Small electronics shops keep asking us for a desktop screwdriving robot. Their people put in M3 x 10 pan-head screws by hand all day (ISO 7045, head 5.6 mm across and 2.4 high). They want to drop a part into a fixture, press a button and get every screw driven, with the machine helping itself from a loose heap of screws. It has to notice when a screw hasn't arrived or isn't tight. A line worker should be able to teach it, and swap the fixture without tools. About 200 a year, mid-priced: it has to look solid, but nobody will pay for a laboratory instrument.

The working area is 400 x 400 x 100 mm, and parts up to 80 mm tall must pass under the head. With everything that moves, it gets a piece of bench 1,250 wide and 1,050 deep, with 900 mm of height. Everything together stays under 100 kg, in loads that two people can lift. It takes 10 kg of work, runs at 500 mm/s in the plane and 300 mm/s vertically, and turns the bit at up to 3,000 rpm. It needs 1.8 N m at the peak and 50 N of push on the screw. Aim for three seconds a screw on holes 100 mm apart. Supply is 230 V, around 350 W in normal running, and shop air at 5 bar. The red button must take the power off the motion, and the head must not drop when it does.

We're a small automation builder. There's no money for moulds or casting patterns at this volume. Our deburring tumbler takes nothing longer than 300 mm, and we have no brushing machine, so big edges cost hand time.

**Design reasoning**

**What the screw and the bench ask for**

The bit must push with 50 N and twist with 1.8 N m anywhere in a 400 x 400 area. The machine must also throw 10 kg of work about at 500 mm/s. The screw is 12.4 mm long over its head and only 5.6 across. It therefore can't turn over in a tube a little wider than its head, and that decides how it travels.

**Move the table or move the gantry**

A travelling gantry would save depth, but it needs a guide on both sides and a drive that keeps them square, and it drags the screw hose and all cables along in two directions. I move the table fore and aft under a fixed gantry. The price is depth: a table 510 deep with 400 of travel sweeps 910 mm, which the bench allows.

The head could fetch each screw from a pick-up point. A 200 mm detour each way at 500 mm/s costs 0.8 s a screw before any acceleration. Blowing the next screw through a hose while the head moves costs almost nothing, so the machine is blow-fed. The feeder shakes all day, so it stands on its own plate and feet beside the robot. That also splits the weight into an estimated 50 and 25 kg.

**Seventeen kilograms on a belt**

The moving table weighs about 7 kg, so a full load makes 17 kg. A NEMA 23 stepper turns a 20-tooth pulley of 3 mm pitch, 60 mm a turn, so 500 mm/s is only 500 rpm. Its 2 N m on a 9.55 mm pitch radius would be 209 N at standstill. I count on 100 N running, which gives 100 / 17 = 5.9 m/s² before friction.

One profile rail near the middle guides the table. Two supported 12 mm rods, 204 mm out on each side, carry its edges, so a push near the edge doesn't tip it. The table is 8 mm phenolic laminate with M5 holes at 25 mm. Eight laminate blocks leave the 330 x 305 fixture 0.1 mm a side, and it simply lifts out.

**A head that hangs in front of its beam**

X uses the same motor, belt and rail type, with light preload. The bit hangs about 180 mm in front of the rail, so 50 N makes a rolling couple of 9 N m on a single rail. A second rail would need a taller beam. I accept the one rail and will measure the give at the nose.

Dowels set the beam on the columns and the columns on the base, because screws in clearance holes alone wouldn't repeat the squareness. One dowel of each pair sits in a hole and the other in a slot.

**Z must not fall**

With the X pulley on Z, a 0.12 N m brake would hold 0.12 / 0.00955 = 13 N, and the slide with the driver weighs over 30 N. A ball screw of 10 mm lead with the same brake holds 0.12 x 2π / 0.010 = 75 N. The motor stands behind the housing and drives the screw 1:1 by a short belt. The brake sits on the screw's lower end, under the housing: on the motor it would act through this belt, and a broken belt would let the slide sink.

**Push, twist and hold the screw**

The bit needs 80 mm of its own stroke, to clear the screw's way in and then to push the screw through the jaws. A 12 mm air cylinder does this with a force that doesn't depend on taught depth. At 5 bar it gives 113 mm² x 0.5 = 56 N, about 48 after friction, and the driver's 1.0 kg adds 10. The driver is a 200 W servo with 1.9 N m peak, and its current gives the torque.

The screw enters the hardened 420 nose through a bore slanting at 18°. Two sprung O1 jaws catch the head in a cone, with the point 4.5 mm below them. Dowels at the driver's flange and at the nose arm keep bit and nose in line.

**From heap to single screw**

Screws climb a vibrating bowl on seven half-turn ramps, then hang by their heads in a 3.4 mm slot. The spiral is drawn from arcs about two centres 7 mm apart, so each ramp and wall is a plain rolled half turn, welded in. A cast bowl would need a pattern.

Three packs of three 2 mm spring leaves lean 25° and turn the magnet's pull into a twist. I estimate the resonance near 105 Hz. The controller covers 40 to 140 Hz, so it can be tuned on the bench.

A linear vibrator moves the queue along a straight track. A shuttle with 15 mm stroke takes one screw aside, and a jet sweeps it into a 10 x 6.5 hose. A ring sensor on the hose reports each screw. Reed switches report the bit's end positions.

**Shapes for 200 a year**

Base sides, front, Y bed, beam, columns and Z housing are constant sections in 6063. Simple dies should pay at this volume, and the pieces are sawn and drilled in jigs. Carriages and brackets are milled from 6061, mostly in two set-ups. Sheet covers, decks and the rear panel are laser-cut.

Small pieces go through the tumbler. Large plates get a 0.3 mm chamfer by machine, and the blanks of large thin sheets are brushed by hand while they are flat. Guides, motors, screw, valves, drives, supplies and pendant are bought.

**Leads that move**

The head's leads and air tubes climb inside or along the left column and cross to it in a drag chain on the beam. The screw hose stays outside it, because its bends must not go below a 55 mm radius. It is clipped to the Z lid, so the drag of its long run doesn't reach the nose. The lid also carries a 12 mm eye for a loose hose, which no line uses yet.

**Building and opening it**

The base and Y unit come first. The beam is built up with its drive and columns on the bench and then lowered on. The electrics sit on the floor plate, which goes in from below over the feet. Leads are plugged in from above before the decks slide in from the rear. Table, Z unit and head follow, and the feeder is built separately. For service, ten screws release the floor.

**Check against the brief**

- Bench: met. Width is 1,122 of 1,250 mm with the feeder, depth 1,017 of 1,050 from the pendant's lead to the table's rear position, height 797 of 900 with Z up. The lead is coiled and stands 64 mm out from its plug; the slack of a plain one would lie in front and make the depth about 1,230 mm.
- Mass: met by estimate, 75 kg of 100 in two units. Lifting isn't shown: the robot's 50 kg make 25 for each of two people, the usual most for one. It has to be weighed, and carried without fixture and table if it is heavier.
- Working area: missed by a little, even over the bare table. X and Y travel 400 and Z 100 from buffer to buffer, and the control must stop short of the buffers. The rails and the room between the stops must grow by that margin. Over the 12 mm fixture, 89 mm of Z remain, 9 more than the tallest work needs.
- Work 80 tall: met under the head, where the screw's point clears the fixture by 89 mm with Z up. Missed behind the beam: over the last 80 mm of rear travel the feed hose hangs in the way and leaves only about 25 mm above the fixture's left edge, so it must be tied up higher there. A tie alone would make it too short: with X at the right end, the way from the screw sensor to the Z lid is about 650 mm, and the hose has about 670. Its fixing behind the beam, its length and its loop over the whole of X have to be worked out.
- 10 kg at 500 mm/s: met by calculation, after 21 mm at 5.9 m/s².
- 300 mm/s in Z: to be tested. It means 1,800 rpm, which is fast for a stepper, so its torque there has to be checked on the maker's curve first.
- 50 N push: met by calculation, about 58 N with the full 5 bar at the cylinder. It needs 4.2 bar there, to be measured behind the two regulators.
- 1.8 N m: the motor gives it, with 5 % in hand. The bit's 3 mm round part then sees 16 x 1,800 / (π x 27) = 340 MPa and its cross-shaped tip far more, so the bit is to be tested.
- 3,000 rpm: to be tested with the bought driver.
- Three seconds a screw: to be tested. A 100 mm hop, two Z moves, two bit strokes and 20 turns add up to about 1.5 s before settling. Whether the bowl brings screws from a loose heap at that pace is open too.
- Missing or loose screws: sensors and torque signal are there; to be tested.
- Teaching: by the pendant; to be tested with line workers.
- Fixture change: met, no tools.
- 350 W: to be tested. The robot's two supplies could deliver 425 W, and the feeder comes on top.
- Stop: a contactor cuts the motor supply and the brake closes; met by calculation for the electric axes, but for the moment in which the 48 V supply's capacitors still feed the drives. If that proves too long, the contacts must sit behind the supply. The brake holds 75 N on the ball screw itself, even with a broken Z belt. A belt that breaks in running isn't noticed, because the encoder sits on the motor: the slide then sinks until the button is pressed. A second encoder, on the ball screw, must close the brake then. Missed for the air, which stays on and sends the driver up. The button must vent it too, and a rod lock on the cylinder must then keep the driver from dropping. Only 6 mm are free there with the driver up, so the cylinder must sit higher by the lock's length, within the 103 mm of height left. The vent valve, the lock and its air, and the way of the hose and leads round the higher cylinder have to be worked out.
- Price: not costed; that must be done before release, dies included.

The model that follows doesn't have the longer rails, the hose's new fixing, the ball screw's encoder, the vent and the rod lock with its higher cylinder yet; all of them must be made before its release.

design.py (build123d, millimetres) builds the pieces and their assembly, and ends with product, the parts list, where each made piece names the folder of its shop programs. Its other words: bodies: what moves as one, the first standing still; joins: how the copies of a body hold; joints: a tree, each at 0 in the pose drawn; stops: copies that meet at the end of a range; loops: pins that close a linkage; couples: gears, screws, belts and cables; springs: their two ends; cables: drawn only; order: each copy with the way it comes from, and how far; show: about six seconds of the product at work; carries: the load of its use; yearly: how many are made in a year; spec: the ratings, loads, sizes and flows of such a product; drives: what moves each axis; tools: tool points with their payload; unit: two parts of one bought reducer or screw. Part 1 of 6:

FILE: design.py
"""Desktop screwdriving robot: gantry with a moving table, blow-fed servo driver, and a vibratory bowl feeder on its own plate."""
from collections import namedtuple
from functools import cache
from itertools import accumulate
from math import acos, atan2, cos, degrees, hypot, pi, radians, sin, tan

from build123d import *


UP, DOWN, LEFT, RIGHT, FRONT, REAR = (0, 0, 1), (0, 0, -1), (-1, 0, 0), (1, 0, 0), (0, -1, 0), (0, 1, 0)
CUT = Mode.SUBTRACT
SIDES = (-1, 1)

# ---------------------------------------------------------------- Threads and screws (ISO 261, ISO 273 medium)
PITCH = {3: 0.5, 4: 0.7, 5: 0.8, 6: 1, 8: 1.25, 10: 1.5}
TAP_DRILL = {3: 2.5, 4: 3.3, 5: 4.2, 6: 5, 8: 6.8, 10: 8.5}
CLEARANCE = {3: 3.4, 4: 4.5, 5: 5.5, 6: 6.6, 8: 9}
CAP_HEAD = {3: 5.5, 4: 7, 5: 8.5, 6: 10, 8: 13}
COUNTERBORE = {3: 6, 4: 8, 5: 9.5, 6: 11}
CLINCH = {3: (4.2, 6.3, 1.5), 4: (5.4, 7.9, 2)}  # self-clinching nuts: hole, body, height
KEY = {3: 2.5, 4: 3, 5: 4, 6: 5, 8: 6}
NUT = {4: (7, 3.2), 5: (8, 4.7), 6: (10, 5.2), 10: (16, 8.4)}  # ISO 4032: across flats, height
drill_point = 140
dowel_float = 0.5
edge_break = 0.3  # on pieces too large to tumble: plates are chamfered, and the blanks of thin sheet are brushed by hand

Screws = namedtuple("Screws", "head d length places")
Dowels = namedtuple("Dowels", "d length seat places")


def frame(origin, x=RIGHT, z=UP):
    return Plane(origin, x_dir=x, z_dir=z).location


def aimed(point, way):
    """The place at a point whose z axis runs along way."""
    return frame(point, REAR if abs(way[0]) > 0.5 else RIGHT if way[0] == 0 else Vector(REAR).cross(Vector(way)), way)


def screws(head, d, length, frames, points, way=UP):
    """A pattern of like screws: the points under their heads in each frame, and the way that the heads face."""
    return Screws(head, d, length, [f * aimed(p, way) for f in (frames if isinstance(frames, list) else [frames]) for p in points])


def dowels(d, length, seat, frames, points, way=UP):
    """Dowel pins ISO 2338: the points where they stand on a joint face, and the way that they stand out of the piece in which they sit so deep."""
    return Dowels(d, length, seat, screws("pin", d, length, frames, points, way).places)


def grid(xs, ys, zs):
    return [(x, y, z) for x in xs for y in ys for z in zs]


def pair(half, middle=0):
    return (middle - half, middle + half)


def row(count, pitch):
    return [(k - (count - 1) / 2) * pitch for k in range(count)]


def polar(r, angle, z=0):
    return (r * cos(radians(angle)), r * sin(radians(angle)), z)


# ---------------------------------------------------------------- Base
base_w, base_h, base_z = 636, 93, 55
deck_z, deck_t = base_z + base_h, 5
nose_len, nose_w, nose_slope, nose_face_h, nose_step_h, nose_setback, nose_wall = 50, 644, 40, 63, 25, 15, 3
slope_len = (base_h - nose_face_h) / sin(radians(nose_slope))
cap_t = 3
side_len, side_wall, side_top_w, ledge_w, ledge_t, flange_t = 696, 8, 20, 36, 9, 8
base_mid, base_rear = nose_len + side_len / 2, nose_len + side_len
ledge_x = base_w / 2 - 28
floor_t, floor_front, rear_t = 1.5, 24.5, 2
bar_w, bar_h, bar_len, bar_y = 30, 20, 619, 228  # cross bars
foot_x, foot_d, foot_h = 200, 44, 24  # robot feet; the floor comes off over them
button_xs, stop_x, keypad_x, keypad_size = (94, 128, 171, 214, 300), 257, -230, (106, 40)
rocker_x, pendant_socket_x, data_socket_x, socket_z = 268, -264, -217, 14.5
rocker_cut, inlet_cut, inlet_pitch, dsub_cut, dsub_pitch = (19.2, 12.9), (27.5, 20), 40, (19.5, 11), 25  # KCD1, IEC 60320 C14, DE-9
link_y, link_z = 130, 95
wire_way_z, wire_way = 103, (26, 38)  # from the base into the left column

side_at = {s: Pos(s * base_w / 2, base_mid, base_z) for s in SIDES}
front_at = Pos(0, 0, base_z)
slope_at = front_at * Pos(0, 0, nose_face_h) * Rot(nose_slope, 0, 0) * Pos(0, slope_len / 2, 0)
plinth_at = front_at * frame((0, nose_setback, socket_z), RIGHT, FRONT)
nose_caps_at = [front_at * Pos(x, 0, 0) for x in (-nose_w / 2 - cap_t, nose_w / 2)]
floor_at = Pos(0, base_mid, base_z)
tray_at = floor_at * Pos(0, 0, floor_t)
rear_at = Pos(0, base_rear, base_z)
back_at = rear_at * frame((0, rear_t, 44), LEFT, REAR)
low_bars_at = [floor_at * Pos(0, y, floor_t + flange_t) for y in pair(bar_y)]
high_bars_at = [Pos(0, base_mid + y, deck_z - deck_t - ledge_t - bar_h) for y in pair(bar_y)]
feet_at = [Pos(x, y, 0) for x in pair(foot_x) for y in pair(bar_y, base_mid)]
decks_at = [Pos(0, base_mid, deck_z) * Rot(0, 0, a) for a in (0, 180)]

# ---------------------------------------------------------------- Guides and belt drives. An axis frame has x along the rail and z off its seat.
Guide = namedtuple("Guide", "w h pitch seat block_w block_h block_len holes depth")
MGN15 = Guide(15, 10, 40, 5.5, 32, 16, 42, (20, 25), 4)
MGN12 = Guide(12, 8, 25, 3.5, 27, 13, 35, (15, 20), 3.5)
long_travel, carriage_len, seat_t = 400, 100, 6
long_rail = long_travel + carriage_len
nema23, nema23_holes, nema23_pilot, nema23_len, nema23_shaft = 56.4, 47.14, 38.1, 76, 8  # NEMA 23
nema17, nema17_holes, nema17_pilot, nema17_len, nema17_shaft = 42, 31, 22, 48, 5  # NEMA 17
brake_d, brake_len, encoder_d, encoder_len = 39, 15, 23, 12  # a flat brake under the ball screw, and a miniature encoder, to fit over the beam
brake_hub_d, brake_reach = 13, 21  # the ball screw reaches so far down through the brake
motor_flange = 5
pulley_teeth, belt_pitch, pulley_d, pulley_flange_d = 20, 3, 18.3, 25  # HTD 3M
belt_w, belt_t, belt_foot, belt_squeeze = 15, 1.3, 3.5, 0.15  # the jaw squeezes the belt's back
belt_off, motor_u, idler_u, idler_slot = -30, -268, 297.5, (18, 6)  # for a belt of 1194, whose teeth ride on the plain idler; the slot takes a T-slot nut DIN 508
idler_foot, idler_w, idler_lip = 2, 18, 1.5
pull_tab, pull_z, pull_wall, tension_block = (13.5, 17.5), 5.5, 20.5, (9, 26, 10)  # a screw pulls each idler by the tab of its foot
bearing_695, bearing_688 = (5, 13, 4, 7.6), (8, 16, 5, 10.6)  # bore, outside, width, inner ring
bearing_press, journal_press, bearing_float, bearing_flange = 0.012, 0.008, 0.02, (18, 1.1)  # the journal is k5; the flange is that of an F688
lug_face = belt_off - pulley_d / 2 - belt_t
lug_t, lug_u, jaw_len, jaw_t, jaw_screw_z, relief_z, jaw_key_d = 10, 67, 24, 8.3, 22.5, 19.5, 6  # belt clamp
carriage_top = 26
buffer_d, buffer_z, buffer_len, z_buffer_len = 10, 21, 15, 4  # a long buffer yields 5 under the loaded table at full speed
stop_len, stop_w, stop_h, stop_foot, stop_wall = 21, 12, 27, 15, 5  # end stops
sensor_off, sensor_gap, z_sensor_gap, flag_len, flag_t, flag_z = 13.5, 18.5, 13.5, 23, 1, pair(5, buffer_z)

# ---------------------------------------------------------------- Y axis and table
y_rail_x, y_mid, y_seat_z, y_pose = 12, 410, 140, 90
bed_inner, bed_outer, bed_ledge, bed_wall_h, bed_screw_x = 40, 47, 63, 15, 55
y_cover_w, y_cover_top, y_cover_t, y_cover_lip, y_cover_lip_h, y_end_t = 104, 35, 3, 7, 9, 2  # the lips clear the carriage by 3
leg_inner, leg_outer, wing_top = 54, 68, 23
rod_x, rod_d, rod_z, rod_foot_w, rod_foot_t, rod_y = 204, 12, 23, 32, 4, (55, 825)  # SBR12 supported rod
bushing_w, bushing_len, bushing_h, bushing_holes, bushing_ys = 40, 39, 28, (28, 26), (211, 511)  # SBR12UU
table_w, table_d, table_t, table_y, table_z = 500, 510, 8, 376, deck_z + 40
grid_pitch, grid_count = 25, (18, 20)
fixture_w, fixture_d, fixture_t, fixture_off = 330, 305, 12, (-12.5, -25)
fixture_pins = [(-158, -110), (-158, 111), (-120, 144), (124, 144), (153, -2), (153, -117)]
fixture_holes = [(-158, 84), (-93, 144), (97, 144), (153, 25), (124, -117)]
pin_d, pin_h, pin_seat = 6, 24, 10
edge_len, edge_w, edge_t, edge_sunk = 75, 19.8, 10, 2
edge_spots = [(-112.5, -187.5, 0), (87.5, -187.5, 0), (-112.5, 137.5, 0), (87.5, 137.5, 0), (-187.5, -112.5, 90), (-187.5, 62.5, 90), (162.5, -112.5, 90), (162.5, 87.5, 90)]

y_axis = frame((y_rail_x, y_mid, y_seat_z), FRONT)
bed_at = Pos(0, base_mid, y_seat_z)
y_carriage_at = y_axis * Pos(y_pose, 0, 0)
y_ends_at = [bed_at * Rot(0, 0, a) * Pos(0, -side_len / 2, 0) for a in (0, 180)]
rods_at = [Pos(x, base_mid, deck_z) for x in pair(rod_x)]
bushings_at = [Pos(x, y, table_z) for x in pair(rod_x) for y in bushing_ys]
table_at = Pos(0, table_y, table_z + table_t)
fixture_at = table_at * Pos(*fixture_off, 0)
edges_at = [table_at * Pos(x, y, 0) * Rot(0, 0, a) for x, y, a in edge_spots]

# ---------------------------------------------------------------- Gantry and X axis
column_w, column_d, column_front, column_walls, column_cap_t = 25, 83, 614, (5, 4, 6), 4
column_y, column_rear = column_front + column_d / 2, column_front + column_d
beam_z, beam_h, beam_web_y, beam_wall, beam_roof_y = 510, 84, 650, 4, 620
beam_top = beam_z + beam_h / 2
beam_d = column_rear - beam_web_y
guard_root = (3, 2)  # the guard under the belt is thicker where the motor's lower screws end
beam_ports = [(12, -30), (35, -30), (35, 30)]  # end screws
cover_w, beam_cover_len, beam_cover_t = 62, 674, 6
x_rail_z, x_pose = 15, -11
leg_t, leg_half = 6, 31.5  # carriage legs pass on both sides of a cover
chain_y, chain_w, chain_h, chain_wall, chain_pitch, chain_pin_d, chain_bend = 669, 38, 15, 1.6, 26, 5, 30
chain_first_x, chain_lift, chain_still_links, chain_runs = 61, 1.6, 13, (4, 5)  # the moving links before and after the loop
chain_turns = [0] * chain_runs[0] + [chain_bend / 2] + [chain_bend] * (180 // chain_bend - 1) + [chain_bend / 2] + [0] * (chain_runs[1] - 1)
regulator_x, regulator_y, regulator_zs, valve_z = 28, 668, (392, 173), 283

column_at = {s: Pos(s * base_w / 2, column_y, base_z) for s in SIDES}
column_cap_at = {s: Pos(s * (base_w + column_w) / 2, column_y, beam_top) for s in SIDES}
beam_at = Pos(0, beam_web_y, beam_z)
beam_cover_at = Pos(0, column_front, beam_z)
x_axis = beam_at * frame((0, 0, x_rail_z), RIGHT, FRONT)
x_carriage_at = x_axis * Pos(x_pose, 0, 0)
column_face_x = -base_w / 2 - column_w
regulators_at = [Pos(column_face_x - regulator_x, regulator_y, z) for z in regulator_zs]
head_valve_at = frame((column_face_x, 664, valve_z), FRONT, LEFT)
screw_sensor_t = 24
screw_sensor_at = Pos(column_face_x + column_w / 2, column_rear + screw_sensor_t / 2, 250)

# ---------------------------------------------------------------- Z axis. Its frame lies in the middle of the housing's seat, at the foot.
z_w, z_h, z_foot, z_back_y, z_wall, z_inner, z_cover_t = 84, 254, 397, 596, 4, 34, 3
z_travel, z_carriage_len, z_rail_x, z_rail_mid, z_pose = 100, 75, -17, 125.5, 5
screw_x, screw_y, screw_d, screw_lead = 17, -16, 12, 10  # ball screw 1210
nut_d, nut_len, nut_flange, nut_flats, nut_flange_t, nut_pcd = 24, 30, 40, 30, 10, 32
block_t, top_block_z, top_block_w = 12, 223, 28  # bearing blocks
z_motor_y, z_motor_z, z_mount_d, z_mount_floor, z_hood_h, z_hood_t, z_hood_play = 30, 233, 48.5, 4, 91, 1.5, 0.3
z_pulley_z, z_pulley_d, z_belt_z = 240, 18.6, 246.5  # 2GT, 30 teeth
z_lid_t, z_lid_rear, z_cover_screw_x = 2, 100, 19
guide_t, guide_w, guide_reach = 10, 26, 58

z_at = Pos(x_pose, z_back_y - seat_t, z_foot)
z_axis = z_at * frame((z_rail_x, 0, z_rail_mid), DOWN, FRONT)
z_carriage_at = z_axis * Pos(-z_pose, 0, 0)
screw_at = z_at * Pos(screw_x, screw_y, 0)
nut_z = z_rail_mid + z_pose - z_carriage_len / 2
top_block_at = screw_at * Pos(0, 0, top_block_z)
z_motor_at = z_at * Pos(screw_x, z_motor_y, z_motor_z)
z_mount_at = z_at * Pos(0, seat_t, z_motor_z)
z_lid_at = z_at * Pos(0, 0, z_h)
z_cover_at = z_at * Pos(0, -z_inner, 0)
guide_at = z_lid_at * Pos(-12, -18, z_lid_t)
hose_clip_at, hose_clip_t = z_lid_at * Pos(-22, 47, z_lid_t), 2
hose_eye_at = hose_clip_at * frame((-15, 0, 19), (2, 1, 0), (1, -2, 1.1))
chain_at = Pos(chain_first_x, chain_y, beam_top + chain_lift + chain_h / 2)
chain_pins_at = list(accumulate(chain_turns, lambda pin, turn: pin * Rot(0, -turn, 0) * Pos(chain_pitch, 0, 0), initial=chain_at))
chain_links_at = [pin * Rot(0, -turn, 0) for pin, turn in zip(chain_pins_at, chain_turns)]
chain_start, chain_end = chain_first_x - chain_still_links * chain_pitch, chain_first_x - chain_pitch - 22
chain_foot = chain_pins_at[-1].position.Z - z_lid_at.position.Z - z_lid_t  # from the last pin down to the lid

# ---------------------------------------------------------------- Head
z_leg_len = 50
slide_w, slide_h, slide_t, slide_top = 96, 97, 12, 603
slide_y = z_back_y - seat_t - z_leg_len - slide_t
plate_t, plate_w, stem_w, plate_h = 8, 72, 40, 241
plate_hole_x, plate_hole_zs = 30, [-12 - 16.5 * k for k in range(5)]  # every second hole is spare, to hang the head higher or lower
plate_y = slide_y - plate_t
head_rail_len, head_rail_z = 225, 487.5
bit_y, driver_w, driver_h, driver_z, driver_caps, driver_holes, driver_pilot, driver_shaft = 462, 55, 95, 430, (8, 4), 42, 30, 8
bracket_t, bracket_h, bracket_back_t = 10, 75, 16
advance_stroke, cylinder_x, cylinder_y, cylinder_plate_t, cylinder_len = 80, 35, 501, 8, 124
piston_d, piston_rod_d, rod_out, rod_thread, cylinder_thread, cylinder_nose = 12, 6, 22, 16, 16, 17  # ISO 6432, bore 12: WF, AM, BE and BF
chuck_d, chuck_len, chuck_z = 15, 27, 391
bit_d, bit_tip_d, bit_tip_z, bit_grip = 4, 3, 239, 12
arm_t, arm_w, nose_shank_d, nose_shank_len = 12, 30, 12, 23
head_d, head_h, shank_d = 5.6, 2.4, 3  # it drives pan-head screws ISO 7045 M3 x 10
nose_d, nose_len_body, nose_top, screw_bore, bit_relief = 24, 54, 339, 6.2, (5, 20)
inlet_angle, inlet_cross, inlet_seat, inlet_ledge, inlet_d, inlet_len = 18, -36, 22, 2, 8, 48
hose_d, socket_d, socket_depth, socket_slit, hose_clamp_w = 10, 11.5, 12, (0.6, 10), 7
jaw_w, jaw_inner, jaw_outer, jaw_pin_x, jaw_pin_z, jaw_spring_z, jaw_top_z, jaw_tip_z, jaw_open = 8, 5.5, 12, 8.6, -34, -12, -7, -82, 5
funnel_d, throat_d, jaw_gap, jaw_heel_z = 6.3, 3.3, 0.1, -49
head_seat_z, head_seat_angle, head_seat_off = -76.5, 35, 1.5  # the point of the screw stands 4.5 out of the jaws
jaw_spring_d, jaw_spring_wire, jaw_spring_x, jaw_spring_len, jaw_pin_d = 4, 0.5, 3.5, 6.5, 2

slide_at = Pos(x_pose, slide_y, slide_top)
plate_at = Pos(x_pose, plate_y, slide_top)
head_axis = frame((x_pose, plate_y, head_rail_z), DOWN, FRONT)
arm_at = Pos(x_pose, bit_y, slide_top - plate_h)
driver_at = Pos(x_pose, bit_y, driver_z)
bracket_rear = plate_y - MGN12.block_h - bit_y
head_carriage_at = head_axis * Pos(head_rail_z - driver_z - bracket_h / 2, 0, 0)
cylinder_at = Pos(x_pose + cylinder_x, cylinder_y, slide_top + cylinder_plate_t)
rod_end = -rod_out - rod_thread - advance_stroke
chuck_at = Pos(x_pose, bit_y, chuck_z)
nose_at = Pos(x_pose, bit_y, nose_top)
inlet_at = nose_at * Pos(0, 0, inlet_cross) * Rot(inlet_angle, 0, 0) * Pos(0, 0, inlet_seat)
jaws_at = [nose_at * Rot(0, 0, a) for a in (0, 180)]

# ---------------------------------------------------------------- Feeder plate, bowl drive and bowl
feeder_w, feeder_d, feeder_t, feeder_z, feeder_centre, feeder_feet = 380, 610, 10, 40, (-575, 355), (160, 263)
bowl_centre, bowl_z = (-612, 462), 211
mount_d, mount_h, mount_r = 25, 15, 62  # rubber mounts
drive_d, drive_t, top_d, top_t, shroud_t, shroud_h, shroud_play = 176, 35, 164, 21, 1, 188, 0.4  # inside
pack_r, pack_lean, pack_angles = 62, 25, (0, 120, 240)  # the leaves throw the screws at 23 to 36 degrees
leaf_len, leaf_w, leaf_t, leaf_holes, leaves, shim_t, shim_len = 130, 25, 2, 104, 3, 1, 24  # tuned a little above 100 Hz
seat_len, seat_w, seat_h, clamp_t = 36, 28, 34, 8
magnet_z, magnet_foot, magnet_studs, magnet_gap, armature_t = 75, (70, 50, 6), (28, 18), 0.64, 20  # the gap of a full-wave magnet
bowl_t, band_d, band_h = 1.5, 334, 92
spiral_r, spiral_pitch, rim_h, lip_h = 73, 14, 119, 103
ramp_count, ramp_sweep, ramp_w, ramp_rise, ramp_step, ramp_bank, ramp_lip = 7, 179.9, 12, 13, 0.5, 3, 2
ramp_start = bowl_t + ramp_w / 2 * sin(radians(ramp_bank))
toe_sweep, ramp_seam = 22, 0.05
ramp_top = ramp_start + ramp_count * (ramp_rise - ramp_step) + ramp_step
cone_d, cone_h, hub_d, bowl_pin_r = 132, 20, 40, 40
outlet_x, outlet_centre, outlet_drop, outlet_h, outlet_tail, screw_slot = 139, spiral_pitch / 4, 3, 45, 128.5, 3.4
outlet_r, outlet_fall = outlet_x - outlet_centre, ramp_top - outlet_drop - outlet_h
apron_w, apron_bank, apron_sweep = 8, 12, 45
wiper_angle, wiper_skew, wiper_len, wiper_h, wiper_gap = 120, 35, 28, 10, head_h + 0.7
chute_angle, chute_z, chute_w, chute_len, chute_slit = -59, 78, 22, 50, 2
blade_angle, blade_off, blade_span, tunnel_w, tunnel_h = 175, 66, (27, 149), 16, 7.5  # way back from the pan
selector_reach, selector_w = 30, 44

feeder_at = Pos(*feeder_centre, feeder_z)
feeder_feet_at = [Pos(*feeder_centre, 0) * Pos(x, y, 0) for x in pair(feeder_feet[0]) for y in pair(feeder_feet[1])]
drive_at = Pos(*bowl_centre, feeder_z)
drive_base_at = drive_at * Pos(0, 0, mount_h)
top_at = drive_at * Pos(0, 0, bowl_z - top_t)
bowl_at = drive_at * Pos(0, 0, bowl_z)
mounts_at = [drive_at * Pos(polar(mount_r, a + 90)) for a in pack_angles]
pack_half = (bowl_z - top_t - mount_h - drive_t) / 2
pack_t = leaves * (leaf_t + shim_t)
packs_at = [drive_at * Rot(0, 0, a) * Pos(0, -pack_r, bowl_z - top_t - pack_half) for a in pack_angles]
leaning = Rot(0, pack_lean, 0)
stack_t = pack_t - shim_t
seat_foot = Pos(stack_t / 2 / cos(radians(pack_lean)) - pack_half * tan(radians(pack_lean)), 0, -pack_half)
low_seats_at = [p * seat_foot for p in packs_at]
high_seats_at = [p * Rot(0, 180, 0) * seat_foot for p in packs_at]
leaves_at = [[p * leaning * frame((x - leaf_t / 2, 0, 0), UP, RIGHT) for p in packs_at] for x in row(leaves, leaf_t + shim_t)]
shims_at = [[p * leaning * frame((x - shim_t / 2, 0, z), UP, RIGHT) for p in packs_at for z in pair(leaf_holes / 2)] for x in row(leaves - 1, leaf_t + shim_t)]
pack_ends_at = [p * Rot(0, a, 0) * leaning * frame((-stack_t / 2, 0, -leaf_holes / 2), UP, LEFT) for a in (0, 180) for p in packs_at]
magnet_at = drive_at * Pos(0, 0, magnet_z)
shroud_gland_at = drive_base_at * Rot(0, 0, 80) * aimed((drive_d / 2 + shroud_t, 0, 80), RIGHT)  # grips the lead of the magnet
studs_at = [magnet_at * Pos(x, y, 0) for x in pair(magnet_studs[0]) for y in pair(magnet_studs[1])]
chute_at = bowl_at * Pos(-spiral_pitch / 4, 0, chute_z) * Rot(0, 0, chute_angle) * Pos(spiral_r + (ramp_count + 1) * spiral_pitch / 2 + bowl_t, 0, 0)
blade_at = bowl_at * Pos(-spiral_pitch / 4, 0, bowl_t) * Rot(0, 0, blade_angle)
selector_at = bowl_at * Rot(0, 0, 170) * Pos(band_d / 2 - bowl_t, 0, 80)
outlet_at = bowl_at * Pos(outlet_centre, 0, 0)
wiper_at = outlet_at * Rot(0, 0, wiper_angle) * Pos(spiral_r + ramp_count * spiral_pitch / 2 + bowl_t, 0, outlet_h + outlet_fall * wiper_angle / 180 + wiper_gap) * Rot(0, 0, wiper_skew - 90)

# ---------------------------------------------------------------- Track and escapement. The stand's frame lies under the track's slot, in line with the front post.
post_w, post_d, post_h, post_x, post_ys = 70, 35, 130, -5, (0, 150)
stand_x, stand_y, stand_t = (-61, 50), (-28, 186), 10
vibrator_y, vibrator_len, vibrator_w, vibrator_h = 105, 100, 44, 70
track_y, track_w, track_base_h, track_rail_t, track_screw_x, track_screw_ys = (24, 237.5), 50, 23, 8, 16, (55, 135, 215)
track_shim, setting = 1, 1.5  # shims level the track with the bowl; posts and escapement can be shifted by so much each way
track_z = vibrator_h + track_shim + track_base_h + track_rail_t
strip_t, strip_gap, strip_edge, queue_sensor_t = 2, 3, 0.8, 11
gate_x, gate_d, gate_z, gate_cover_t = (-42, 24), 45, (64, 106), 3
shuttle_x, shuttle_y, shuttle_w, shuttle_h, shuttle_stroke, shuttle_play = (-20, 22), 4, 11, 16, 15, 0.1
pocket_y, drop_y = shuttle_y + (shuttle_w - head_d) / 2, shuttle_y + shuttle_w / 2 + 2.7  # the pocket takes just one head; the outlet lies behind the shuttle
ledge_step, jet_d, jet_z, riser_y = 0.05, 2.5, 99.5, -9  # the way of the screws only steps down; the jet aims at a screw's centre of mass
hose_bend, hose_heading = 130, 60  # the feed hose leaves through the stand's plate, behind the front post
gate_leg_t, gate_leg_h, gate_leg_foot, blast_z, spout_z, spout_len = 2.5, 86, 21, 77, 70, 20
pusher_z, pusher_len, pusher_w, pusher_h = 98, 51, 24, 15
pusher_port_zs, pusher_boss, pusher_valve_lean = (10, 28), 3, 35
gallows_x, gallows_y, gallows_h, gallows_t, gallows_tab_y = -50, (121, 181), 160, 3, 154

stand_at = Pos(bowl_centre[0] + outlet_x, 94.5, feeder_z + post_h + stand_t)
posts_at = [stand_at * Pos(post_x, y, -stand_t - post_h) for y in post_ys]
vibrator_at = stand_at * Pos(0, vibrator_y, 0)
track_at = stand_at * Pos(0, 0, vibrator_h + track_shim)
track_rails_at = [track_at * Pos(0, 0, track_base_h + track_rail_t / 2) * Rot(0, a, 0) for a in (0, 180)]
strip_at = stand_at * Pos(0, 0, track_z + strip_gap)
gate_legs_at = [stand_at * Pos(gate_x[0], 0, 0), stand_at * Pos(gate_x[1], 0, 0) * Rot(0, 0, 180)]
gate_at = stand_at * Pos(0, 0, gate_z[1])
shuttle_at = gate_at * Pos(0, shuttle_y, -shuttle_h)
pusher_at = stand_at * frame((gate_x[0], shuttle_y, pusher_z), REAR, LEFT)
pusher_ports = grid([-pusher_w / 2 - pusher_boss], [0], pusher_port_zs)
pusher_valves_at = [pusher_at * frame(port, UP, LEFT) * Rot(0, 0, -pusher_valve_lean) for port in pusher_ports]
spout_at = stand_at * aimed((-shuttle_stroke, drop_y, spout_z), DOWN)
hose_exit_at = stand_at * Pos(-shuttle_stroke, drop_y, spout_z - spout_len) * Rot(0, 0, hose_heading)
gallows_at = stand_at * Pos(gallows_x, 0, 0)
queue_sensor_at = stand_at * frame((0, gallows_tab_y, 135), RIGHT, FRONT)
gate_valve_at = stand_at * frame((-47, 90, -stand_t), FRONT, DOWN)
blow_valve_at = stand_at * Pos(46, 105, -stand_t)

# ---------------------------------------------------------------- Feeder control box, teach pendant, electrics
box_w, box_d, box_h, box_t, box_flange, box_centre = 170, 200, 103, 1.5, 18, (-631, 231)
display_cut, display_xy, knob_xy = (60, 26), (2, -31), (-58, -33)
box_glands = ((-20, 50), (-65, 30))  # for the queue sensor, and for the stop line from the robot
box_at = Pos(*box_centre, feeder_z)
box_front_at = box_at * frame((0, -box_d / 2, 76), RIGHT, FRONT)
box_top_at = box_at * Pos(0, 0, box_h)
box_inlet_at, box_switch_at, box_plug_at = (box_front_at * Pos(x, y, 0) for x, y in ((-56, 0), (-18, 0), (16, 4)))
pendant_at = Pos(-280, 4, deck_z)
pendant_len, pendant_grip, pendant_head, pendant_neck, pendant_t = 208, 80, 108, 118, 23

board_size, board_holes, board_t, standoff_h = (160, 100), (75, 45), 1.6, 8
board_at = floor_at * Pos(-160, -135, standoff_h)
board_plugs = {  # series, ways and place of each plug; two plugs are alike only where their pins are, so that no lead fits where it does harm
    "X drive": ("XH-4", -62, 42), "Z drive": ("XH-4", -48, 42), "X home": ("XH-3", -35, 42), "Z home": ("XH-3", -23.5, 42), "Reeds": ("KK-3", -12, 42), "Head valve": ("XH-2", 10, 42), "Y drive": ("XH-4", 22, 42),
    "Spindle": ("XH-5", 37.5, 42), "Y home": ("XH-3", 52, 42), "Fan": ("KK-2", 63, 42), "Feeder": ("KK-4", -64, -42), "Pendant": ("PH-4", -50, -42), "Data": ("PH-3", -37, -42), "Keypad": ("XH-7", -19, -42),
    **{f"Button {n + 1}": ("PH-2", 10 + 9 * n, -42) for n in range(4)}, "Button 5": ("XA-3", 47, -42), "Stop": ("XA-2", 58, -42),
    "Relay": ("XA-4", 50, -32), "Power": ("VH-2", 70, 22), "Brake": ("EH-2", -70, 12), "Screw sensor": ("XH-3", -69, 31), "Z ready": ("EH-3", -70, 22)}
stepper_drives_at = [tray_at * Pos(x, y, 0) for x, y in ((-215, 150), (-75, 150), (-215, 30))]  # X, Y, Z
spindle_drive_at = tray_at * Pos(-65, 30, 0)
supply_48_at, supply_24_at, relay_at = tray_at * Pos(215, 85, 0), tray_at * Pos(220, -125, 0), tray_at * Pos(90, 30, 0)
earth_at, box_earth_at = tray_at * Pos(262, 300, 0), box_at * Pos(-70, -62, box_t)
rear_earth_at = back_at * Pos(-172, 0, -rear_t - 1)  # the coat is masked under the lug
side_earth_at = Pos(base_w / 2 - 22, 706, base_z + floor_t + flange_t)
front_earth_at = front_at * aimed((205, nose_len + 8, base_h - deck_t - 6), DOWN) * Rot(0, 0, -90)
hood_earth_at = box_at * aimed((-70, box_d / 2 - box_t - 1, 72), REAR)
mains_inlet_at, fuse_at, fan_at = back_at * Pos(-215, 0, 0), back_at * Pos(-262, 0, 0), back_at * Pos(-120, 0, -rear_t)
fan_w, fan_t, fan_holes = 60, 15, 50

# ---------------------------------------------------------------- Screw patterns; the holes in all pieces are transferred from these
low_bar_screws = screws("sunk", 5, 20, low_bars_at, grid(pair(ledge_x), [0], [-flange_t]), DOWN)
high_bar_screws = screws("sunk", 5, 20, high_bars_at, grid(pair(ledge_x) + pair(bed_screw_x), [0], [bar_h + ledge_t]))
floor_screws = screws("button", 4, 8, floor_at, grid(pair(ledge_x), row(3, 300), [0]) + grid(row(2, 240), (34 - base_mid, side_len / 2 - 10), [0]), DOWN)
rear_screws = screws("button", 4, 10, rear_at, grid(pair((base_w - side_wall) / 2), [rear_t], (20, 70)), REAR)
deck_screws = screws("sunk", 4, 12, decks_at, grid((bed_screw_x, ledge_x), row(3, 290), [0]) + grid([130], pair(side_len / 2 - 8), [0]))
cap_spots = [(6, 31), (6, 58), (45, 86), (45, 5.5)]
left_cap_screws = screws("button", 3, 10, nose_caps_at[0], [(0, y, z) for y, z in cap_spots], LEFT)
right_cap_screws = screws("button", 3, 10, nose_caps_at[1], [(cap_t, y, z) for y, z in cap_spots], RIGHT)
socket_screws = screws("button", 3, 6, [plinth_at * Pos(x, 0, 0) for x in (pendant_socket_x, data_socket_x)], grid(pair(dsub_pitch / 2), [0], [1]))
mains_inlet_screws, box_inlet_screws = (screws("button", 3, 8, i, grid(pair(inlet_pitch / 2), [0], [3])) for i in (mains_inlet_at, box_inlet_at))
fan_screws = screws("button", 4, 10, fan_at, grid(pair(fan_holes / 2), pair(fan_holes / 2), [rear_t]))
board_screws = screws("button", 3, 6, board_at, grid(row(3, board_holes[0]), pair(board_holes[1]), [board_t]))
drive_screws = screws("cap", 3, 6, [*stepper_drives_at, spindle_drive_at], grid(pair(56), [0], [3]))
relay_screws = screws("cap", 3, 6, relay_at, grid([0], pair(34), [3]))
supply_48_screws = screws("button", 4, 6, supply_48_at, grid(pair(25), pair(75), [-floor_t]), DOWN)
supply_24_screws = screws("button", 3, 5, supply_24_at, grid([0], pair(27.5), [-floor_t]), DOWN)
rear_earth_screws = screws("button", 4, 8, rear_earth_at, [(0, 0, 1 + rear_t)])
earth_screws, box_earth_screws = (screws("cap", 4, n, lug, [(0, 0, 1)]) for lug, n in ((earth_at, 6), (box_earth_at, 10)))
side_earth_screws, front_earth_screws = (screws("cap", 4, n, lug, [(0, 0, 1)]) for lug, n in ((side_earth_at, 8), (front_earth_at, 6)))
hood_earth_screws = screws("button", 4, 8, hood_earth_at, [(0, 0, 1 + box_t)])


def pulley_screws(pulleys, shaft, d):
    return screws("grub", d, 4, pulleys, [(0, 0.5 - shaft / 2 - 4, 3)], FRONT)


def rail_screws(axis, guide, length, screw):
    return screws("cap", 3, screw, axis, grid(row(int((length - 10) // guide.pitch) + 1, guide.pitch), [0], [guide.seat]))


def blocks_at(carriage, guide, length):
    return [carriage * Pos(u, 0, 0) for u in pair((length - guide.block_len) / 2)]


def block_screws(carriage, guide, length):
    return screws("cap", 3, 10, blocks_at(carriage, guide, length), grid(pair(guide.holes[0] / 2), pair(guide.holes[1] / 2), [guide.block_h + 10.5 - guide.depth]))


def stops_at(axis, length, buffer):
    """A buffer's length beyond the ends of a rail, with x pointing outward; the first is met by the carriage's flag."""
    return [axis * Rot(0, 0, a) * Pos(length / 2 + buffer + flag, 0, 0) for a, flag in ((180, flag_t), (0, 0))]


def sensor_at(axis, length, gap=sensor_gap):
    return axis * Pos(-length / 2 - gap, sensor_off, 0)


def motor_at(axis):
    return axis * Pos(motor_u, belt_off, -seat_t)


def idler_at(axis, z=0):
    return axis * Pos(idler_u, belt_off, z)


def belt_jaw_at(carriage):
    return carriage * Pos(lug_u, lug_face, 0)


z_rail_len = z_travel + z_carriage_len
x_rail_screws, y_rail_screws = (rail_screws(a, MGN15, long_rail, 10) for a in (x_axis, y_axis))
z_rail_screws, head_rail_screws = rail_screws(z_axis, MGN12, z_rail_len, 8), rail_screws(head_axis, MGN12, head_rail_len, 10)
x_block_screws, y_block_screws = (block_screws(c, MGN15, carriage_len) for c in (x_carriage_at, y_carriage_at))
z_block_screws, head_block_screws = (block_screws(c, MGN12, z_carriage_len) for c in (z_carriage_at, head_carriage_at))
x_motor_screws, y_motor_screws = (screws("cap", 4, 10, motor_at(a), grid(pair(nema23_holes / 2), pair(nema23_holes / 2), [-motor_flange]), DOWN) for a in (x_axis, y_axis))
x_pulley_at, y_pulley_at = (motor_at(a) * Pos(0, 0, 2) for a in (x_axis, y_axis))
z_pulleys_at = [z_at * Pos(screw_x, y, z_pulley_z) for y in (screw_y, z_motor_y)]
x_pulley_screws, y_pulley_screws = (pulley_screws(p, nema23_shaft, 4) for p in (x_pulley_at, y_pulley_at))
z_screw_pulley_screws, z_motor_pulley_screws = (pulley_screws(p, nema17_shaft, 3) for p in z_pulleys_at)
x_jaw_screws, y_jaw_screws = (screws(head, 3, 16, belt_jaw_at(c), grid(pair(7), [-lug_t], [jaw_screw_z]), FRONT) for head, c in (("button", x_carriage_at), ("cap", y_carriage_at)))
x_axle_screws, y_axle_screws = (screws("cap", 5, 30, idler_at(a), [(0, 0, idler_foot + idler_w)]) for a in (x_axis, y_axis))
tension_block_at = idler_at(y_axis) * Pos(pull_wall, 0, 0)
x_pull_screws, y_pull_screws = (screws("cap", 4, n, idler_at(a), [(pull_wall + wall, 0, pull_z)], RIGHT) for a, wall, n in ((x_axis, column_walls[0], 12), (y_axis, tension_block[0], 16)))
tension_block_screws = screws("cap", 4, 16, tension_block_at, grid([tension_block[0] / 2], pair(8.5), [tension_block[2]]))
x_sensor_at, y_sensor_at, z_sensor_at = sensor_at(x_axis, long_rail), sensor_at(y_axis, long_rail), sensor_at(z_axis, z_rail_len, z_sensor_gap)
x_sensor_screws, y_sensor_screws, z_sensor_screws = (screws("cap", 3, 8, s, grid(pair(9), [0], [3])) for s in (x_sensor_at, y_sensor_at, z_sensor_at))
x_flag_at, y_flag_at, z_flag_at = (c * Pos(-n / 2, 0, 0) for c, n in ((x_carriage_at, carriage_len), (y_carriage_at, carriage_len), (z_carriage_at, z_carriage_len)))
x_flag_screws, y_flag_screws, z_flag_screws = (screws("cap", 3, 5, f, grid([-flag_t], pair(8), [buffer_z]), LEFT) for f in (x_flag_at, y_flag_at, z_flag_at))
x_stops_at, y_stops_at, z_stops_at = stops_at(x_axis, long_rail, buffer_len), stops_at(y_axis, long_rail, buffer_len), stops_at(z_axis, z_rail_len, z_buffer_len)
x_stop_screws, y_stop_screws, z_stop_screws = (screws("cap", 4, 20, s, grid(pair(4, (stop_wall + stop_len) / 2), [0], [stop_foot])) for s in (x_stops_at, y_stops_at, z_stops_at))

y_end_screws = screws("button", 3, 10, y_ends_at, grid(pair((bed_inner + bed_outer) / 2), [-y_end_t], [bed_wall_h - 3.5]) + grid(pair((y_cover_w - y_cover_lip) / 2), [-y_end_t], [y_cover_top - y_cover_lip_h / 2]), FRONT)
rod_screws = screws("cap", 4, 10, rods_at, grid(pair(11), row(4, 200), [rod_foot_t]))
table_screws = screws("sunk", 5, 20, y_carriage_at, grid(pair(35), pair((leg_inner + leg_outer) / 2, -y_rail_x), [table_z + table_t - y_seat_z]))
bushing_screws = screws("sunk", 5, 16, bushings_at, grid(pair(bushing_holes[0] / 2), pair(bushing_holes[1] / 2), [table_t]))
edge_screws = screws("button", 5, 16, edges_at, grid(pair(grid_pitch), [0], [edge_t - edge_sunk]))

column_screws = {s: screws("cap", 6, 12, column_at[s], grid([s * column_walls[0]], pair(26), (20, 70)), (s, 0, 0)) for s in SIDES}
beam_screws = {s: screws("cap", 5, 16, beam_at, [(s * (base_w / 2 + column_walls[0]), y, z) for y, z in beam_ports], (s, 0, 0)) for s in SIDES}
column_dowels = {s: dowels(6, 12, 7, column_at[s], grid([0], pair(26), [45]), (s, 0, 0)) for s in SIDES}  # they keep the gantry square
beam_dowels = {s: dowels(4, 12, 7, beam_at, grid([s * base_w / 2], (4.5, 38.5), [-37]), (s, 0, 0)) for s in SIDES}
column_cap_screws = screws("sunk", 3, 10, list(column_cap_at.values()), grid([0], pair((column_d - column_walls[2]) / 2 - 0.5), [0]))
beam_cover_screws = screws("button", 4, 12, beam_cover_at, grid(pair(beam_cover_len / 2 - 7), [-beam_cover_t], pair(19)), FRONT)
regulator_screws = screws("button", 4, 6, regulators_at, grid([regulator_x - 2], pair(19), [30]), LEFT)
screw_sensor_screws = screws("cap", 3, 30, screw_sensor_at, grid([0], [screw_sensor_t / 2], pair(14)), REAR)
head_valve_screws, gate_valve_screws = (screws("cap", 3, n, v, grid(pair(7), [0], [18])) for v, n in ((head_valve_at, 22), (gate_valve_at, 25)))
chain_foot_screws = screws("sunk", 3, 8, Pos(chain_start, chain_y, beam_top), grid([0], pair(7), [2.5]))
chain_head_screws = screws("sunk", 3, 6, Pos(chain_end, chain_y, z_lid_at.position.Z + z_lid_t), grid([0], pair(7), [2.5]))

housing_screws = screws("sunk", 5, 16, z_at, grid(pair(30), [0], pair(38, beam_z - z_foot)), FRONT)
top_block_screws = screws("sunk", 4, 12, top_block_at, grid(pair(9.5), [seat_t - screw_y], [block_t / 2]), REAR)
foot_block_screws = screws("sunk", 4, 14, z_at, grid((-20, 2), [seat_t], [block_t / 2]), REAR)
brake_screws = screws("cap", 3, 20, screw_at, [(10.3, 12.3, -brake_len), (-10.3, -12.3, -brake_len)], DOWN)
brake_hub_at = screw_at * Pos(0, 0, -brake_reach)
brake_hub_screws = pulley_screws(brake_hub_at, nema17_shaft, 3)
nut_screws = screws("cap", 4, 20, screw_at, [polar(nut_pcd / 2, a, nut_z - nut_flange_t) for a in (30, 150, 210, 330)], DOWN)
z_mount_screws = screws("cap", 4, 16, z_at, grid((-30, -12), [0], [z_h - 10]), FRONT)
z_motor_screws = screws("cap", 3, 8, z_motor_at, grid(pair(nema17_holes / 2), pair(nema17_holes / 2), [z_mount_floor]))
z_hood_screws = screws("button", 3, 8, z_mount_at, grid((-32, -12), [z_mount_d + z_hood_t], [10]), REAR)
z_lid_screws = screws("button", 4, 10, z_lid_at, grid((-32, -12), [seat_t + 26], [z_lid_t]))
z_cover_screws = screws("button", 3, 8, z_cover_at, grid(pair(z_cover_screw_x), [-z_cover_t], (block_t / 2, z_h - 9)), FRONT)
guide_screws = screws("cap", 3, 10, guide_at, grid((-22, -8), [0], [guide_t - 3.5]))
hose_clip_screws = screws("button", 4, 12, hose_clip_at, [(0, 0, hose_clip_t)])
slide_screws = screws("cap", 4, 20, slide_at, grid(pair(40.5), [0], (-72, -44)), FRONT)
plate_screws = screws("button", 4, 16, plate_at, grid(pair(plate_hole_x), [0], plate_hole_zs[::2]), FRONT)
arm_screws = screws("cap", 4, 20, arm_at, grid(pair(7), [plate_y + plate_t / 2 - bit_y], [-arm_t]), DOWN)
arm_dowels = dowels(3, 12, 6, arm_at, grid(pair(15), [plate_y + plate_t / 2 - bit_y], [0]), DOWN)  # with those of the flange, they keep the nose on the bit's axis
cylinder_plate_screws = screws("cap", 4, 16, cylinder_at, grid((-11, 5), [slide_y + slide_t / 2 - cylinder_y], [0]))
driver_screws = screws("sunk", 4, 16, driver_at, grid(pair(driver_holes / 2), pair(driver_holes / 2), [-bracket_t]), DOWN)
flange_screws = screws("cap", 4, 20, driver_at, grid(pair(21), [bracket_rear - bracket_back_t / 2], [-bracket_t]), DOWN)
flange_dowels = dowels(3, 12, 5, driver_at, grid(pair(15), [bracket_rear - bracket_back_t / 2], [0]), DOWN)
chuck_screws = screws("grub", 4, 4, chuck_at, [(0, -driver_shaft / 2 + 0.5 - 4, 20), (0, -bit_d / 2 + 0.5 - 4, 7.5)], FRONT)
nose_screws = screws("cap", 4, 10, arm_at, [(nose_shank_d / 2 - 0.5 + 10, 0, -arm_t / 2)], RIGHT)

mount_screws = screws("cap", 6, 16, mounts_at, [(0, 0, -feeder_t)], DOWN)
mount_studs = screws("stud", 6, 10, mounts_at, [(0, 0, mount_h)], DOWN)
jack_studs = screws("stud", 6, 50, studs_at, [(0, 0, 15)])
low_seat_screws, high_seat_screws = (screws("cap", 5, 45, s, grid([26], pair(9), [seat_h])) for s in (low_seats_at, high_seats_at))
pack_screws = screws("cap", 8, 30, pack_ends_at, [(0, 0, clamp_t)])
armature_screws = screws("sunk", 6, 30, top_at, grid(pair(18), [0], [top_t]))
shroud_screws = Screws("button", 4, 10, [drive_base_at * Rot(0, 0, a) * aimed((0, -drive_d / 2 - shroud_t, drive_t / 2), FRONT) for a in pack_angles])
bowl_screws = screws("cap", 8, 40, bowl_at, [(0, 0, bowl_t + cone_h + bowl_t)])
bowl_dowels = dowels(5, 16, 12, bowl_at, grid([0], pair(bowl_pin_r), [0]))  # they turn the bowl with the top plate
post_foot_screws = screws("cap", 6, 25, posts_at, grid(pair(post_d / 2), [0], [-feeder_t - 3]), DOWN)
post_top_screws = screws("sunk", 6, 25, posts_at, grid(pair(post_d / 2), [0], [post_h + stand_t]))
vibrator_screws = screws("cap", 5, 16, vibrator_at, grid([0], pair(vibrator_len / 2 + 7), [8]))
track_base_screws = screws("cap", 4, 25, vibrator_at, grid(pair(track_screw_x), pair(15), [vibrator_h + track_shim + track_base_h - 5]))
left_rail_screws = screws("button", 4, 16, stand_at, grid([-track_screw_x], track_screw_ys, [track_z]))
right_rail_screws = screws("button", 4, 20, strip_at, grid([track_screw_x], track_screw_ys, [strip_t]))
gate_foot_screws = screws("button", 4, 10, gate_legs_at, grid([gate_leg_foot - gate_leg_t - 6], pair(15), [gate_leg_t]))
gate_side_screws = screws("button", 4, 10, gate_legs_at, grid([-gate_leg_t], pair(14), [gate_z[0] + 10]), LEFT)
gate_cover_screws = screws("button", 3, 8, gate_at, grid((gate_x[0] + 14, gate_x[1] - 8), [-10], [gate_cover_t]))
pusher_screws = screws("cap", 3, 40, pusher_at, grid(pair(8.5), [0], [34]))
gallows_screws = screws("button", 4, 10, gallows_at, grid([15], (gallows_y[0] + 10, gallows_y[1] - 10), [gallows_t]))
queue_sensor_screws = screws("button", 3, 14, queue_sensor_at, grid(pair(4.5), [10], [queue_sensor_t]))
blow_valve_screws = screws("sunk", 4, 16, blow_valve_at, grid([-5], pair(9), [stand_t]))
box_screws = screws("button", 4, 8, box_at, grid(row(3, 70), pair(box_d / 2 + 11), [box_t]))
controller_screws = screws("cap", 4, 12, box_at, grid(pair(62), [25], [box_t + 3]))


def nuts_under(pattern, grip, behind=0):
    """Self-clinching nuts on the far face of a sheet, so far under the heads of those screws that lie behind a given y."""
    return Screws("nut", pattern.d, 3, [p * aimed((0, 0, -grip), DOWN) for p in pattern.places if p.position.Y > behind])


drive_nuts, relay_nuts, earth_nuts = nuts_under(drive_screws, 3 + floor_t), nuts_under(relay_screws, 3 + floor_t), nuts_under(earth_screws, 1 + floor_t)
floor_nuts, deck_nuts = nuts_under(floor_screws, floor_t + rear_t, base_rear - 20), nuts_under(deck_screws, deck_t + rear_t, base_rear - 20)
mains_inlet_nuts, box_inlet_nuts = nuts_under(mains_inlet_screws, 3 + rear_t), nuts_under(box_inlet_screws, 3 + box_t)
guide_nuts, chain_nuts = nuts_under(guide_screws, guide_t - 3.5 + z_lid_t), nuts_under(chain_head_screws, 2.5 + z_lid_t)
z_cover_nuts = nuts_under(z_cover_screws._replace(places=z_cover_screws.places[1::2]), z_cover_t + z_lid_t)

# Cable holes with a grommet: place on the outside, diameter and thickness of the wall
Grommet = namedtuple("Grommet", "place d wall")
hood_grommet = Grommet(z_mount_at * aimed((-23, z_mount_d + z_hood_t, -20), REAR), 20, z_hood_t)
housing_grommet = Grommet(z_at * aimed((-31, seat_t, z_motor_z - 12), REAR), 8, seat_t)
brake_grommet = Grommet(z_at * aimed((-32.5, seat_t, z_motor_z - 30), REAR), 8, seat_t)
column_grommet = Grommet(aimed((-base_w / 2, 636, beam_z + 24), RIGHT), 10, column_walls[0])
valve_grommet = Grommet(aimed((column_face_x, 627, 228), LEFT), 8, column_walls[1])
sensor_grommet = Grommet(screw_sensor_at * aimed((0, -screw_sensor_t / 2, -45), REAR), 8, column_walls[2])
bed_grommet = Grommet(y_sensor_at * Pos(-40, 0, 0), 14, seat_t)


# ---------------------------------------------------------------- Features
def shape(points, holes=()):
    """A sketch inside these corners; a third number rounds that corner."""
    with BuildSketch() as sketch:
        with BuildLine():
            Polyline(*(p[:2] for p in points), close=True)
        make_face()
        for x, y, r in (p for p in points if len(p) > 2):
            fillet(sketch.vertices().sort_by_distance((x, y, 0))[0], r)
        for hole in holes:
            add(shape(hole), mode=CUT)
    return sketch.sketch


def oblong(xs, ys, r=0):
    return [(x, y, r) if r else (x, y) for x, y in ((xs[0], ys[0]), (xs[1], ys[0]), (xs[1], ys[1]), (xs[0], ys[1]))]


def both_sides(half, middle=0):
    """The whole outline from its right half, which is given from the bottom up."""
    return [(middle + p[0], *p[1:]) for p in half] + [(middle - p[0], *p[1:]) for p in half[::-1] if p[0]]


def prism(outline, axis, span, mode=Mode.ADD, holes=()):
    """Extrudes an outline over a span of that axis. The outline is (y, z) along x, (x, z) along y, (x, y) along z."""
    plane = {"x": Plane.YZ.offset(span[0]), "y": Plane.XZ.offset(-span[0]), "z": Plane.XY.offset(span[0])}[axis]
    extrude(plane * shape(outline, holes), amount=span[1] - span[0], dir={"x": RIGHT, "y": REAR, "z": UP}[axis], mode=mode)


def slab(xs, ys, zs, mode=Mode.ADD):
    with Locations((sum(xs) / 2, sum(ys) / 2, sum(zs) / 2)):
        Box(*(abs(b - a) for a, b in (xs, ys, zs)), mode=mode)


def barrel(d, length, *points, way=UP, mode=Mode.ADD):
    """A cylinder that starts at each point and runs along way."""
    with Locations(*(aimed(p, way) for p in points or [(0, 0, 0)])):
        Cylinder(d / 2, length, align=(Align.CENTER, Align.CENTER, Align.MIN), mode=mode)


def hexagon(across_flats, length, point=(0, 0, 0), way=UP, mode=Mode.ADD):
    with BuildSketch(Plane(aimed(point, way))) as sketch:
        RegularPolygon(across_flats / 2, 6, major_radius=False)
    extrude(Plane(aimed(point, way)) * sketch.sketch_local, amount=length, dir=way, mode=mode)


def slot(length, width, point, span, angle=0):
    with BuildSketch() as sketch:
        SlotOverall(length, width, rotation=angle)
    extrude(Pos(*point, span[0]) * sketch.sketch, amount=span[1] - span[0], mode=CUT)


def revolved(profile, places=None, mode=Mode.ADD):
    """Revolves (radius, z) about the z axis of each place."""
    solid = Solid.revolve((Plane.XZ * shape(profile)).face(), 360, Axis.Z)
    with Locations(*(places or [Location()])):
        add(solid, mode=mode)


def bent(path, t):
    """The section of sheet that is bent along a path with square corners; the path is its right-hand face, the inside radius one thickness."""
    right, left = [], []
    for before, here, after in zip([None, *path], path, [*path[1:], None]):
        ways = [(Vector(*b) - Vector(*a)).normalized() for a, b in ((before, here), (here, after)) if a and b]
        turn = ways[0].cross(ways[-1]).Z
        inner = Vector(*here) + sum((Vector(-w.Y, w.X) * t for w in ways), Vector())
        right.append((*here, 2 * t if turn > 0 else t) if turn else here)
        left.append((inner.X, inner.Y, t if turn > 0 else 2 * t) if turn else (inner.X, inner.Y))
    return right + left[::-1]


def seen_from(origin, places):
    return [origin.inverse() * p for p in places]

def clearance(origin, *patterns, sunk=0):
    """Clearance holes for these screws in the piece that stands at origin: countersunk for sunk heads, or counterbored so deep."""
    for head, d, length, places in patterns:
        r, wide = CLEARANCE[d] / 2, d + 0.25 if head == "button" else COUNTERBORE.get(d, 0) / 2
        mouth = [(1.12 * d, 0), (r, r - 1.12 * d)] if head == "sunk" else [(wide, sunk), (wide, 0), (r, 0)] if sunk else [(r, 0)]
        revolved([(0, sunk), *mouth, (r, -length), (0, -length)], seen_from(origin, places), CUT)


def tapped(origin, *patterns, through=0):
    """Tapped holes for these screws: blind, with the thread two pitches past the tip and the drill two more, or so much longer."""
    for _, d, length, places in patterns:
        thread, r = length + 2 * PITCH[d], TAP_DRILL[d] / 2
        drilled = thread + 2 * PITCH[d]
        end = [(d / 2, -length - through), (0, -length - through)] if through else [(d / 2, -thread), (r, -thread), (r, -drilled), (0, -drilled - r / tan(radians(drill_point / 2)))]
        revolved([(0, 0), (d / 2, 0), *end], seen_from(origin, places), CUT)


def bores(origin, places, d, span):
    """Plain holes along the z axis of each place."""
    revolved(oblong((0, d / 2), span), seen_from(origin, places), CUT)


def dowel_seats(origin, *patterns):
    """Blind reamed holes, a millimetre deeper than the pins sit."""
    for d, _, seat, places in patterns:
        revolved([(0, 0), (d / 2, 0), (d / 2, -seat - 1), (0, -seat - 1 - d / 2 / tan(radians(drill_point / 2)))], seen_from(origin, places), CUT)


def dowel_holes(origin, pattern, span):
    """Reamed holes that go through a wall."""
    bores(origin, pattern.places, pattern.d, span)


def dowel_slot_and_hole(origin, pattern, span):
    """Where a piece slips over a pair of dowels: a reamed hole places it, and a slot as wide as the pin, which points at that hole, keeps it from turning."""
    first, second = seen_from(origin, pattern.places)
    plane = Plane(first.position, x_dir=second.position - first.position, z_dir=Plane(first).z_dir)
    with BuildSketch() as sketch:
        SlotOverall(pattern.d + 2 * dowel_float, pattern.d)
    extrude(plane.offset(span[0]) * sketch.sketch, amount=span[1] - span[0], dir=plane.z_dir, mode=CUT)
    bores(origin, pattern.places[1:], pattern.d, span)


def clinch_holes(origin, *patterns):
    for _, d, length, places in patterns:
        bores(origin, places, CLINCH[d][0], (-length, 0))


def cable_hole(origin, grommet):
    bores(origin, [grommet.place], grommet.d, (-grommet.wall - 0.5, 0.5))


def window(origin, place, size, depth, r=0.5):
    extrude(Plane(origin.inverse() * place).offset(1) * shape(oblong(pair(size[0] / 2), pair(size[1] / 2), r)), amount=depth + 2, dir=-Plane(origin.inverse() * place).z_dir, mode=CUT)


def brush(t, open_to_the_hand=lambda edge: True):
    """Breaks the cut edges of sheet on both its faces; the holes of screws and clinch nuts stay as they are cut."""
    rims = [edge for face in faces() if 2 * face.area > t * sum(e.length for e in face.edges()) for edge in face.edges()]
    chamfer([edge for edge in rims if rims.count(edge) == 1 and not (edge.is_closed and edge.length < 60) and open_to_the_hand(edge)], edge_break)


# ================================================================ Made pieces: base
def side(s):
    """Extruded side of the base, with a T-slot on top, a ledge for the deck and a flange for the floor."""
    ledge, inner = base_h - deck_t, floor_t + flange_t
    section = [(0, 0), (side_wall, 0), (side_wall, floor_t), (ledge_w, floor_t), (ledge_w, inner), (side_wall, inner), (side_wall, ledge - ledge_t), (ledge_w, ledge - ledge_t), (ledge_w, ledge),
               (side_top_w, ledge), (side_top_w, base_h), *[(11 + u, base_h - h) for u, h in ((2, 0), (2, 2.5), (4, 2.5), (4, 8), (-4, 8), (-4, 2.5), (-2, 2.5), (-2, 0))], (1.5, base_h), (0, base_h - 1.5),
               *[p for z in (base_h - 12, 9) for p in ((0, z + 1), (1, z), (0, z - 1))]]
    with BuildPart() as part:
        prism([(-s * u, z) for u, z in section], "y", pair(side_len / 2))
        clearance(side_at[s], low_bar_screws, high_bar_screws)
        tapped(side_at[s], deck_screws, floor_screws, column_screws[s], through=4)
        tapped(side_at[s], rear_screws)
        dowel_holes(side_at[s], column_dowels[s], (-side_wall, 0))
        if s < 0:
            prism(oblong(pair(wire_way[0] / 2, column_y - base_mid), pair(wire_way[1] / 2, wire_way_z - base_z), 8), "x", (-1, side_wall + 1), CUT)
            barrel(12.2, side_wall, (0, link_y - base_mid, link_z - base_z), way=RIGHT, mode=CUT)
        else:
            tapped(side_at[s], side_earth_screws, through=2)
    return part.part


def make_left_side():
    return side(-1)


def make_right_side():
    return side(1)
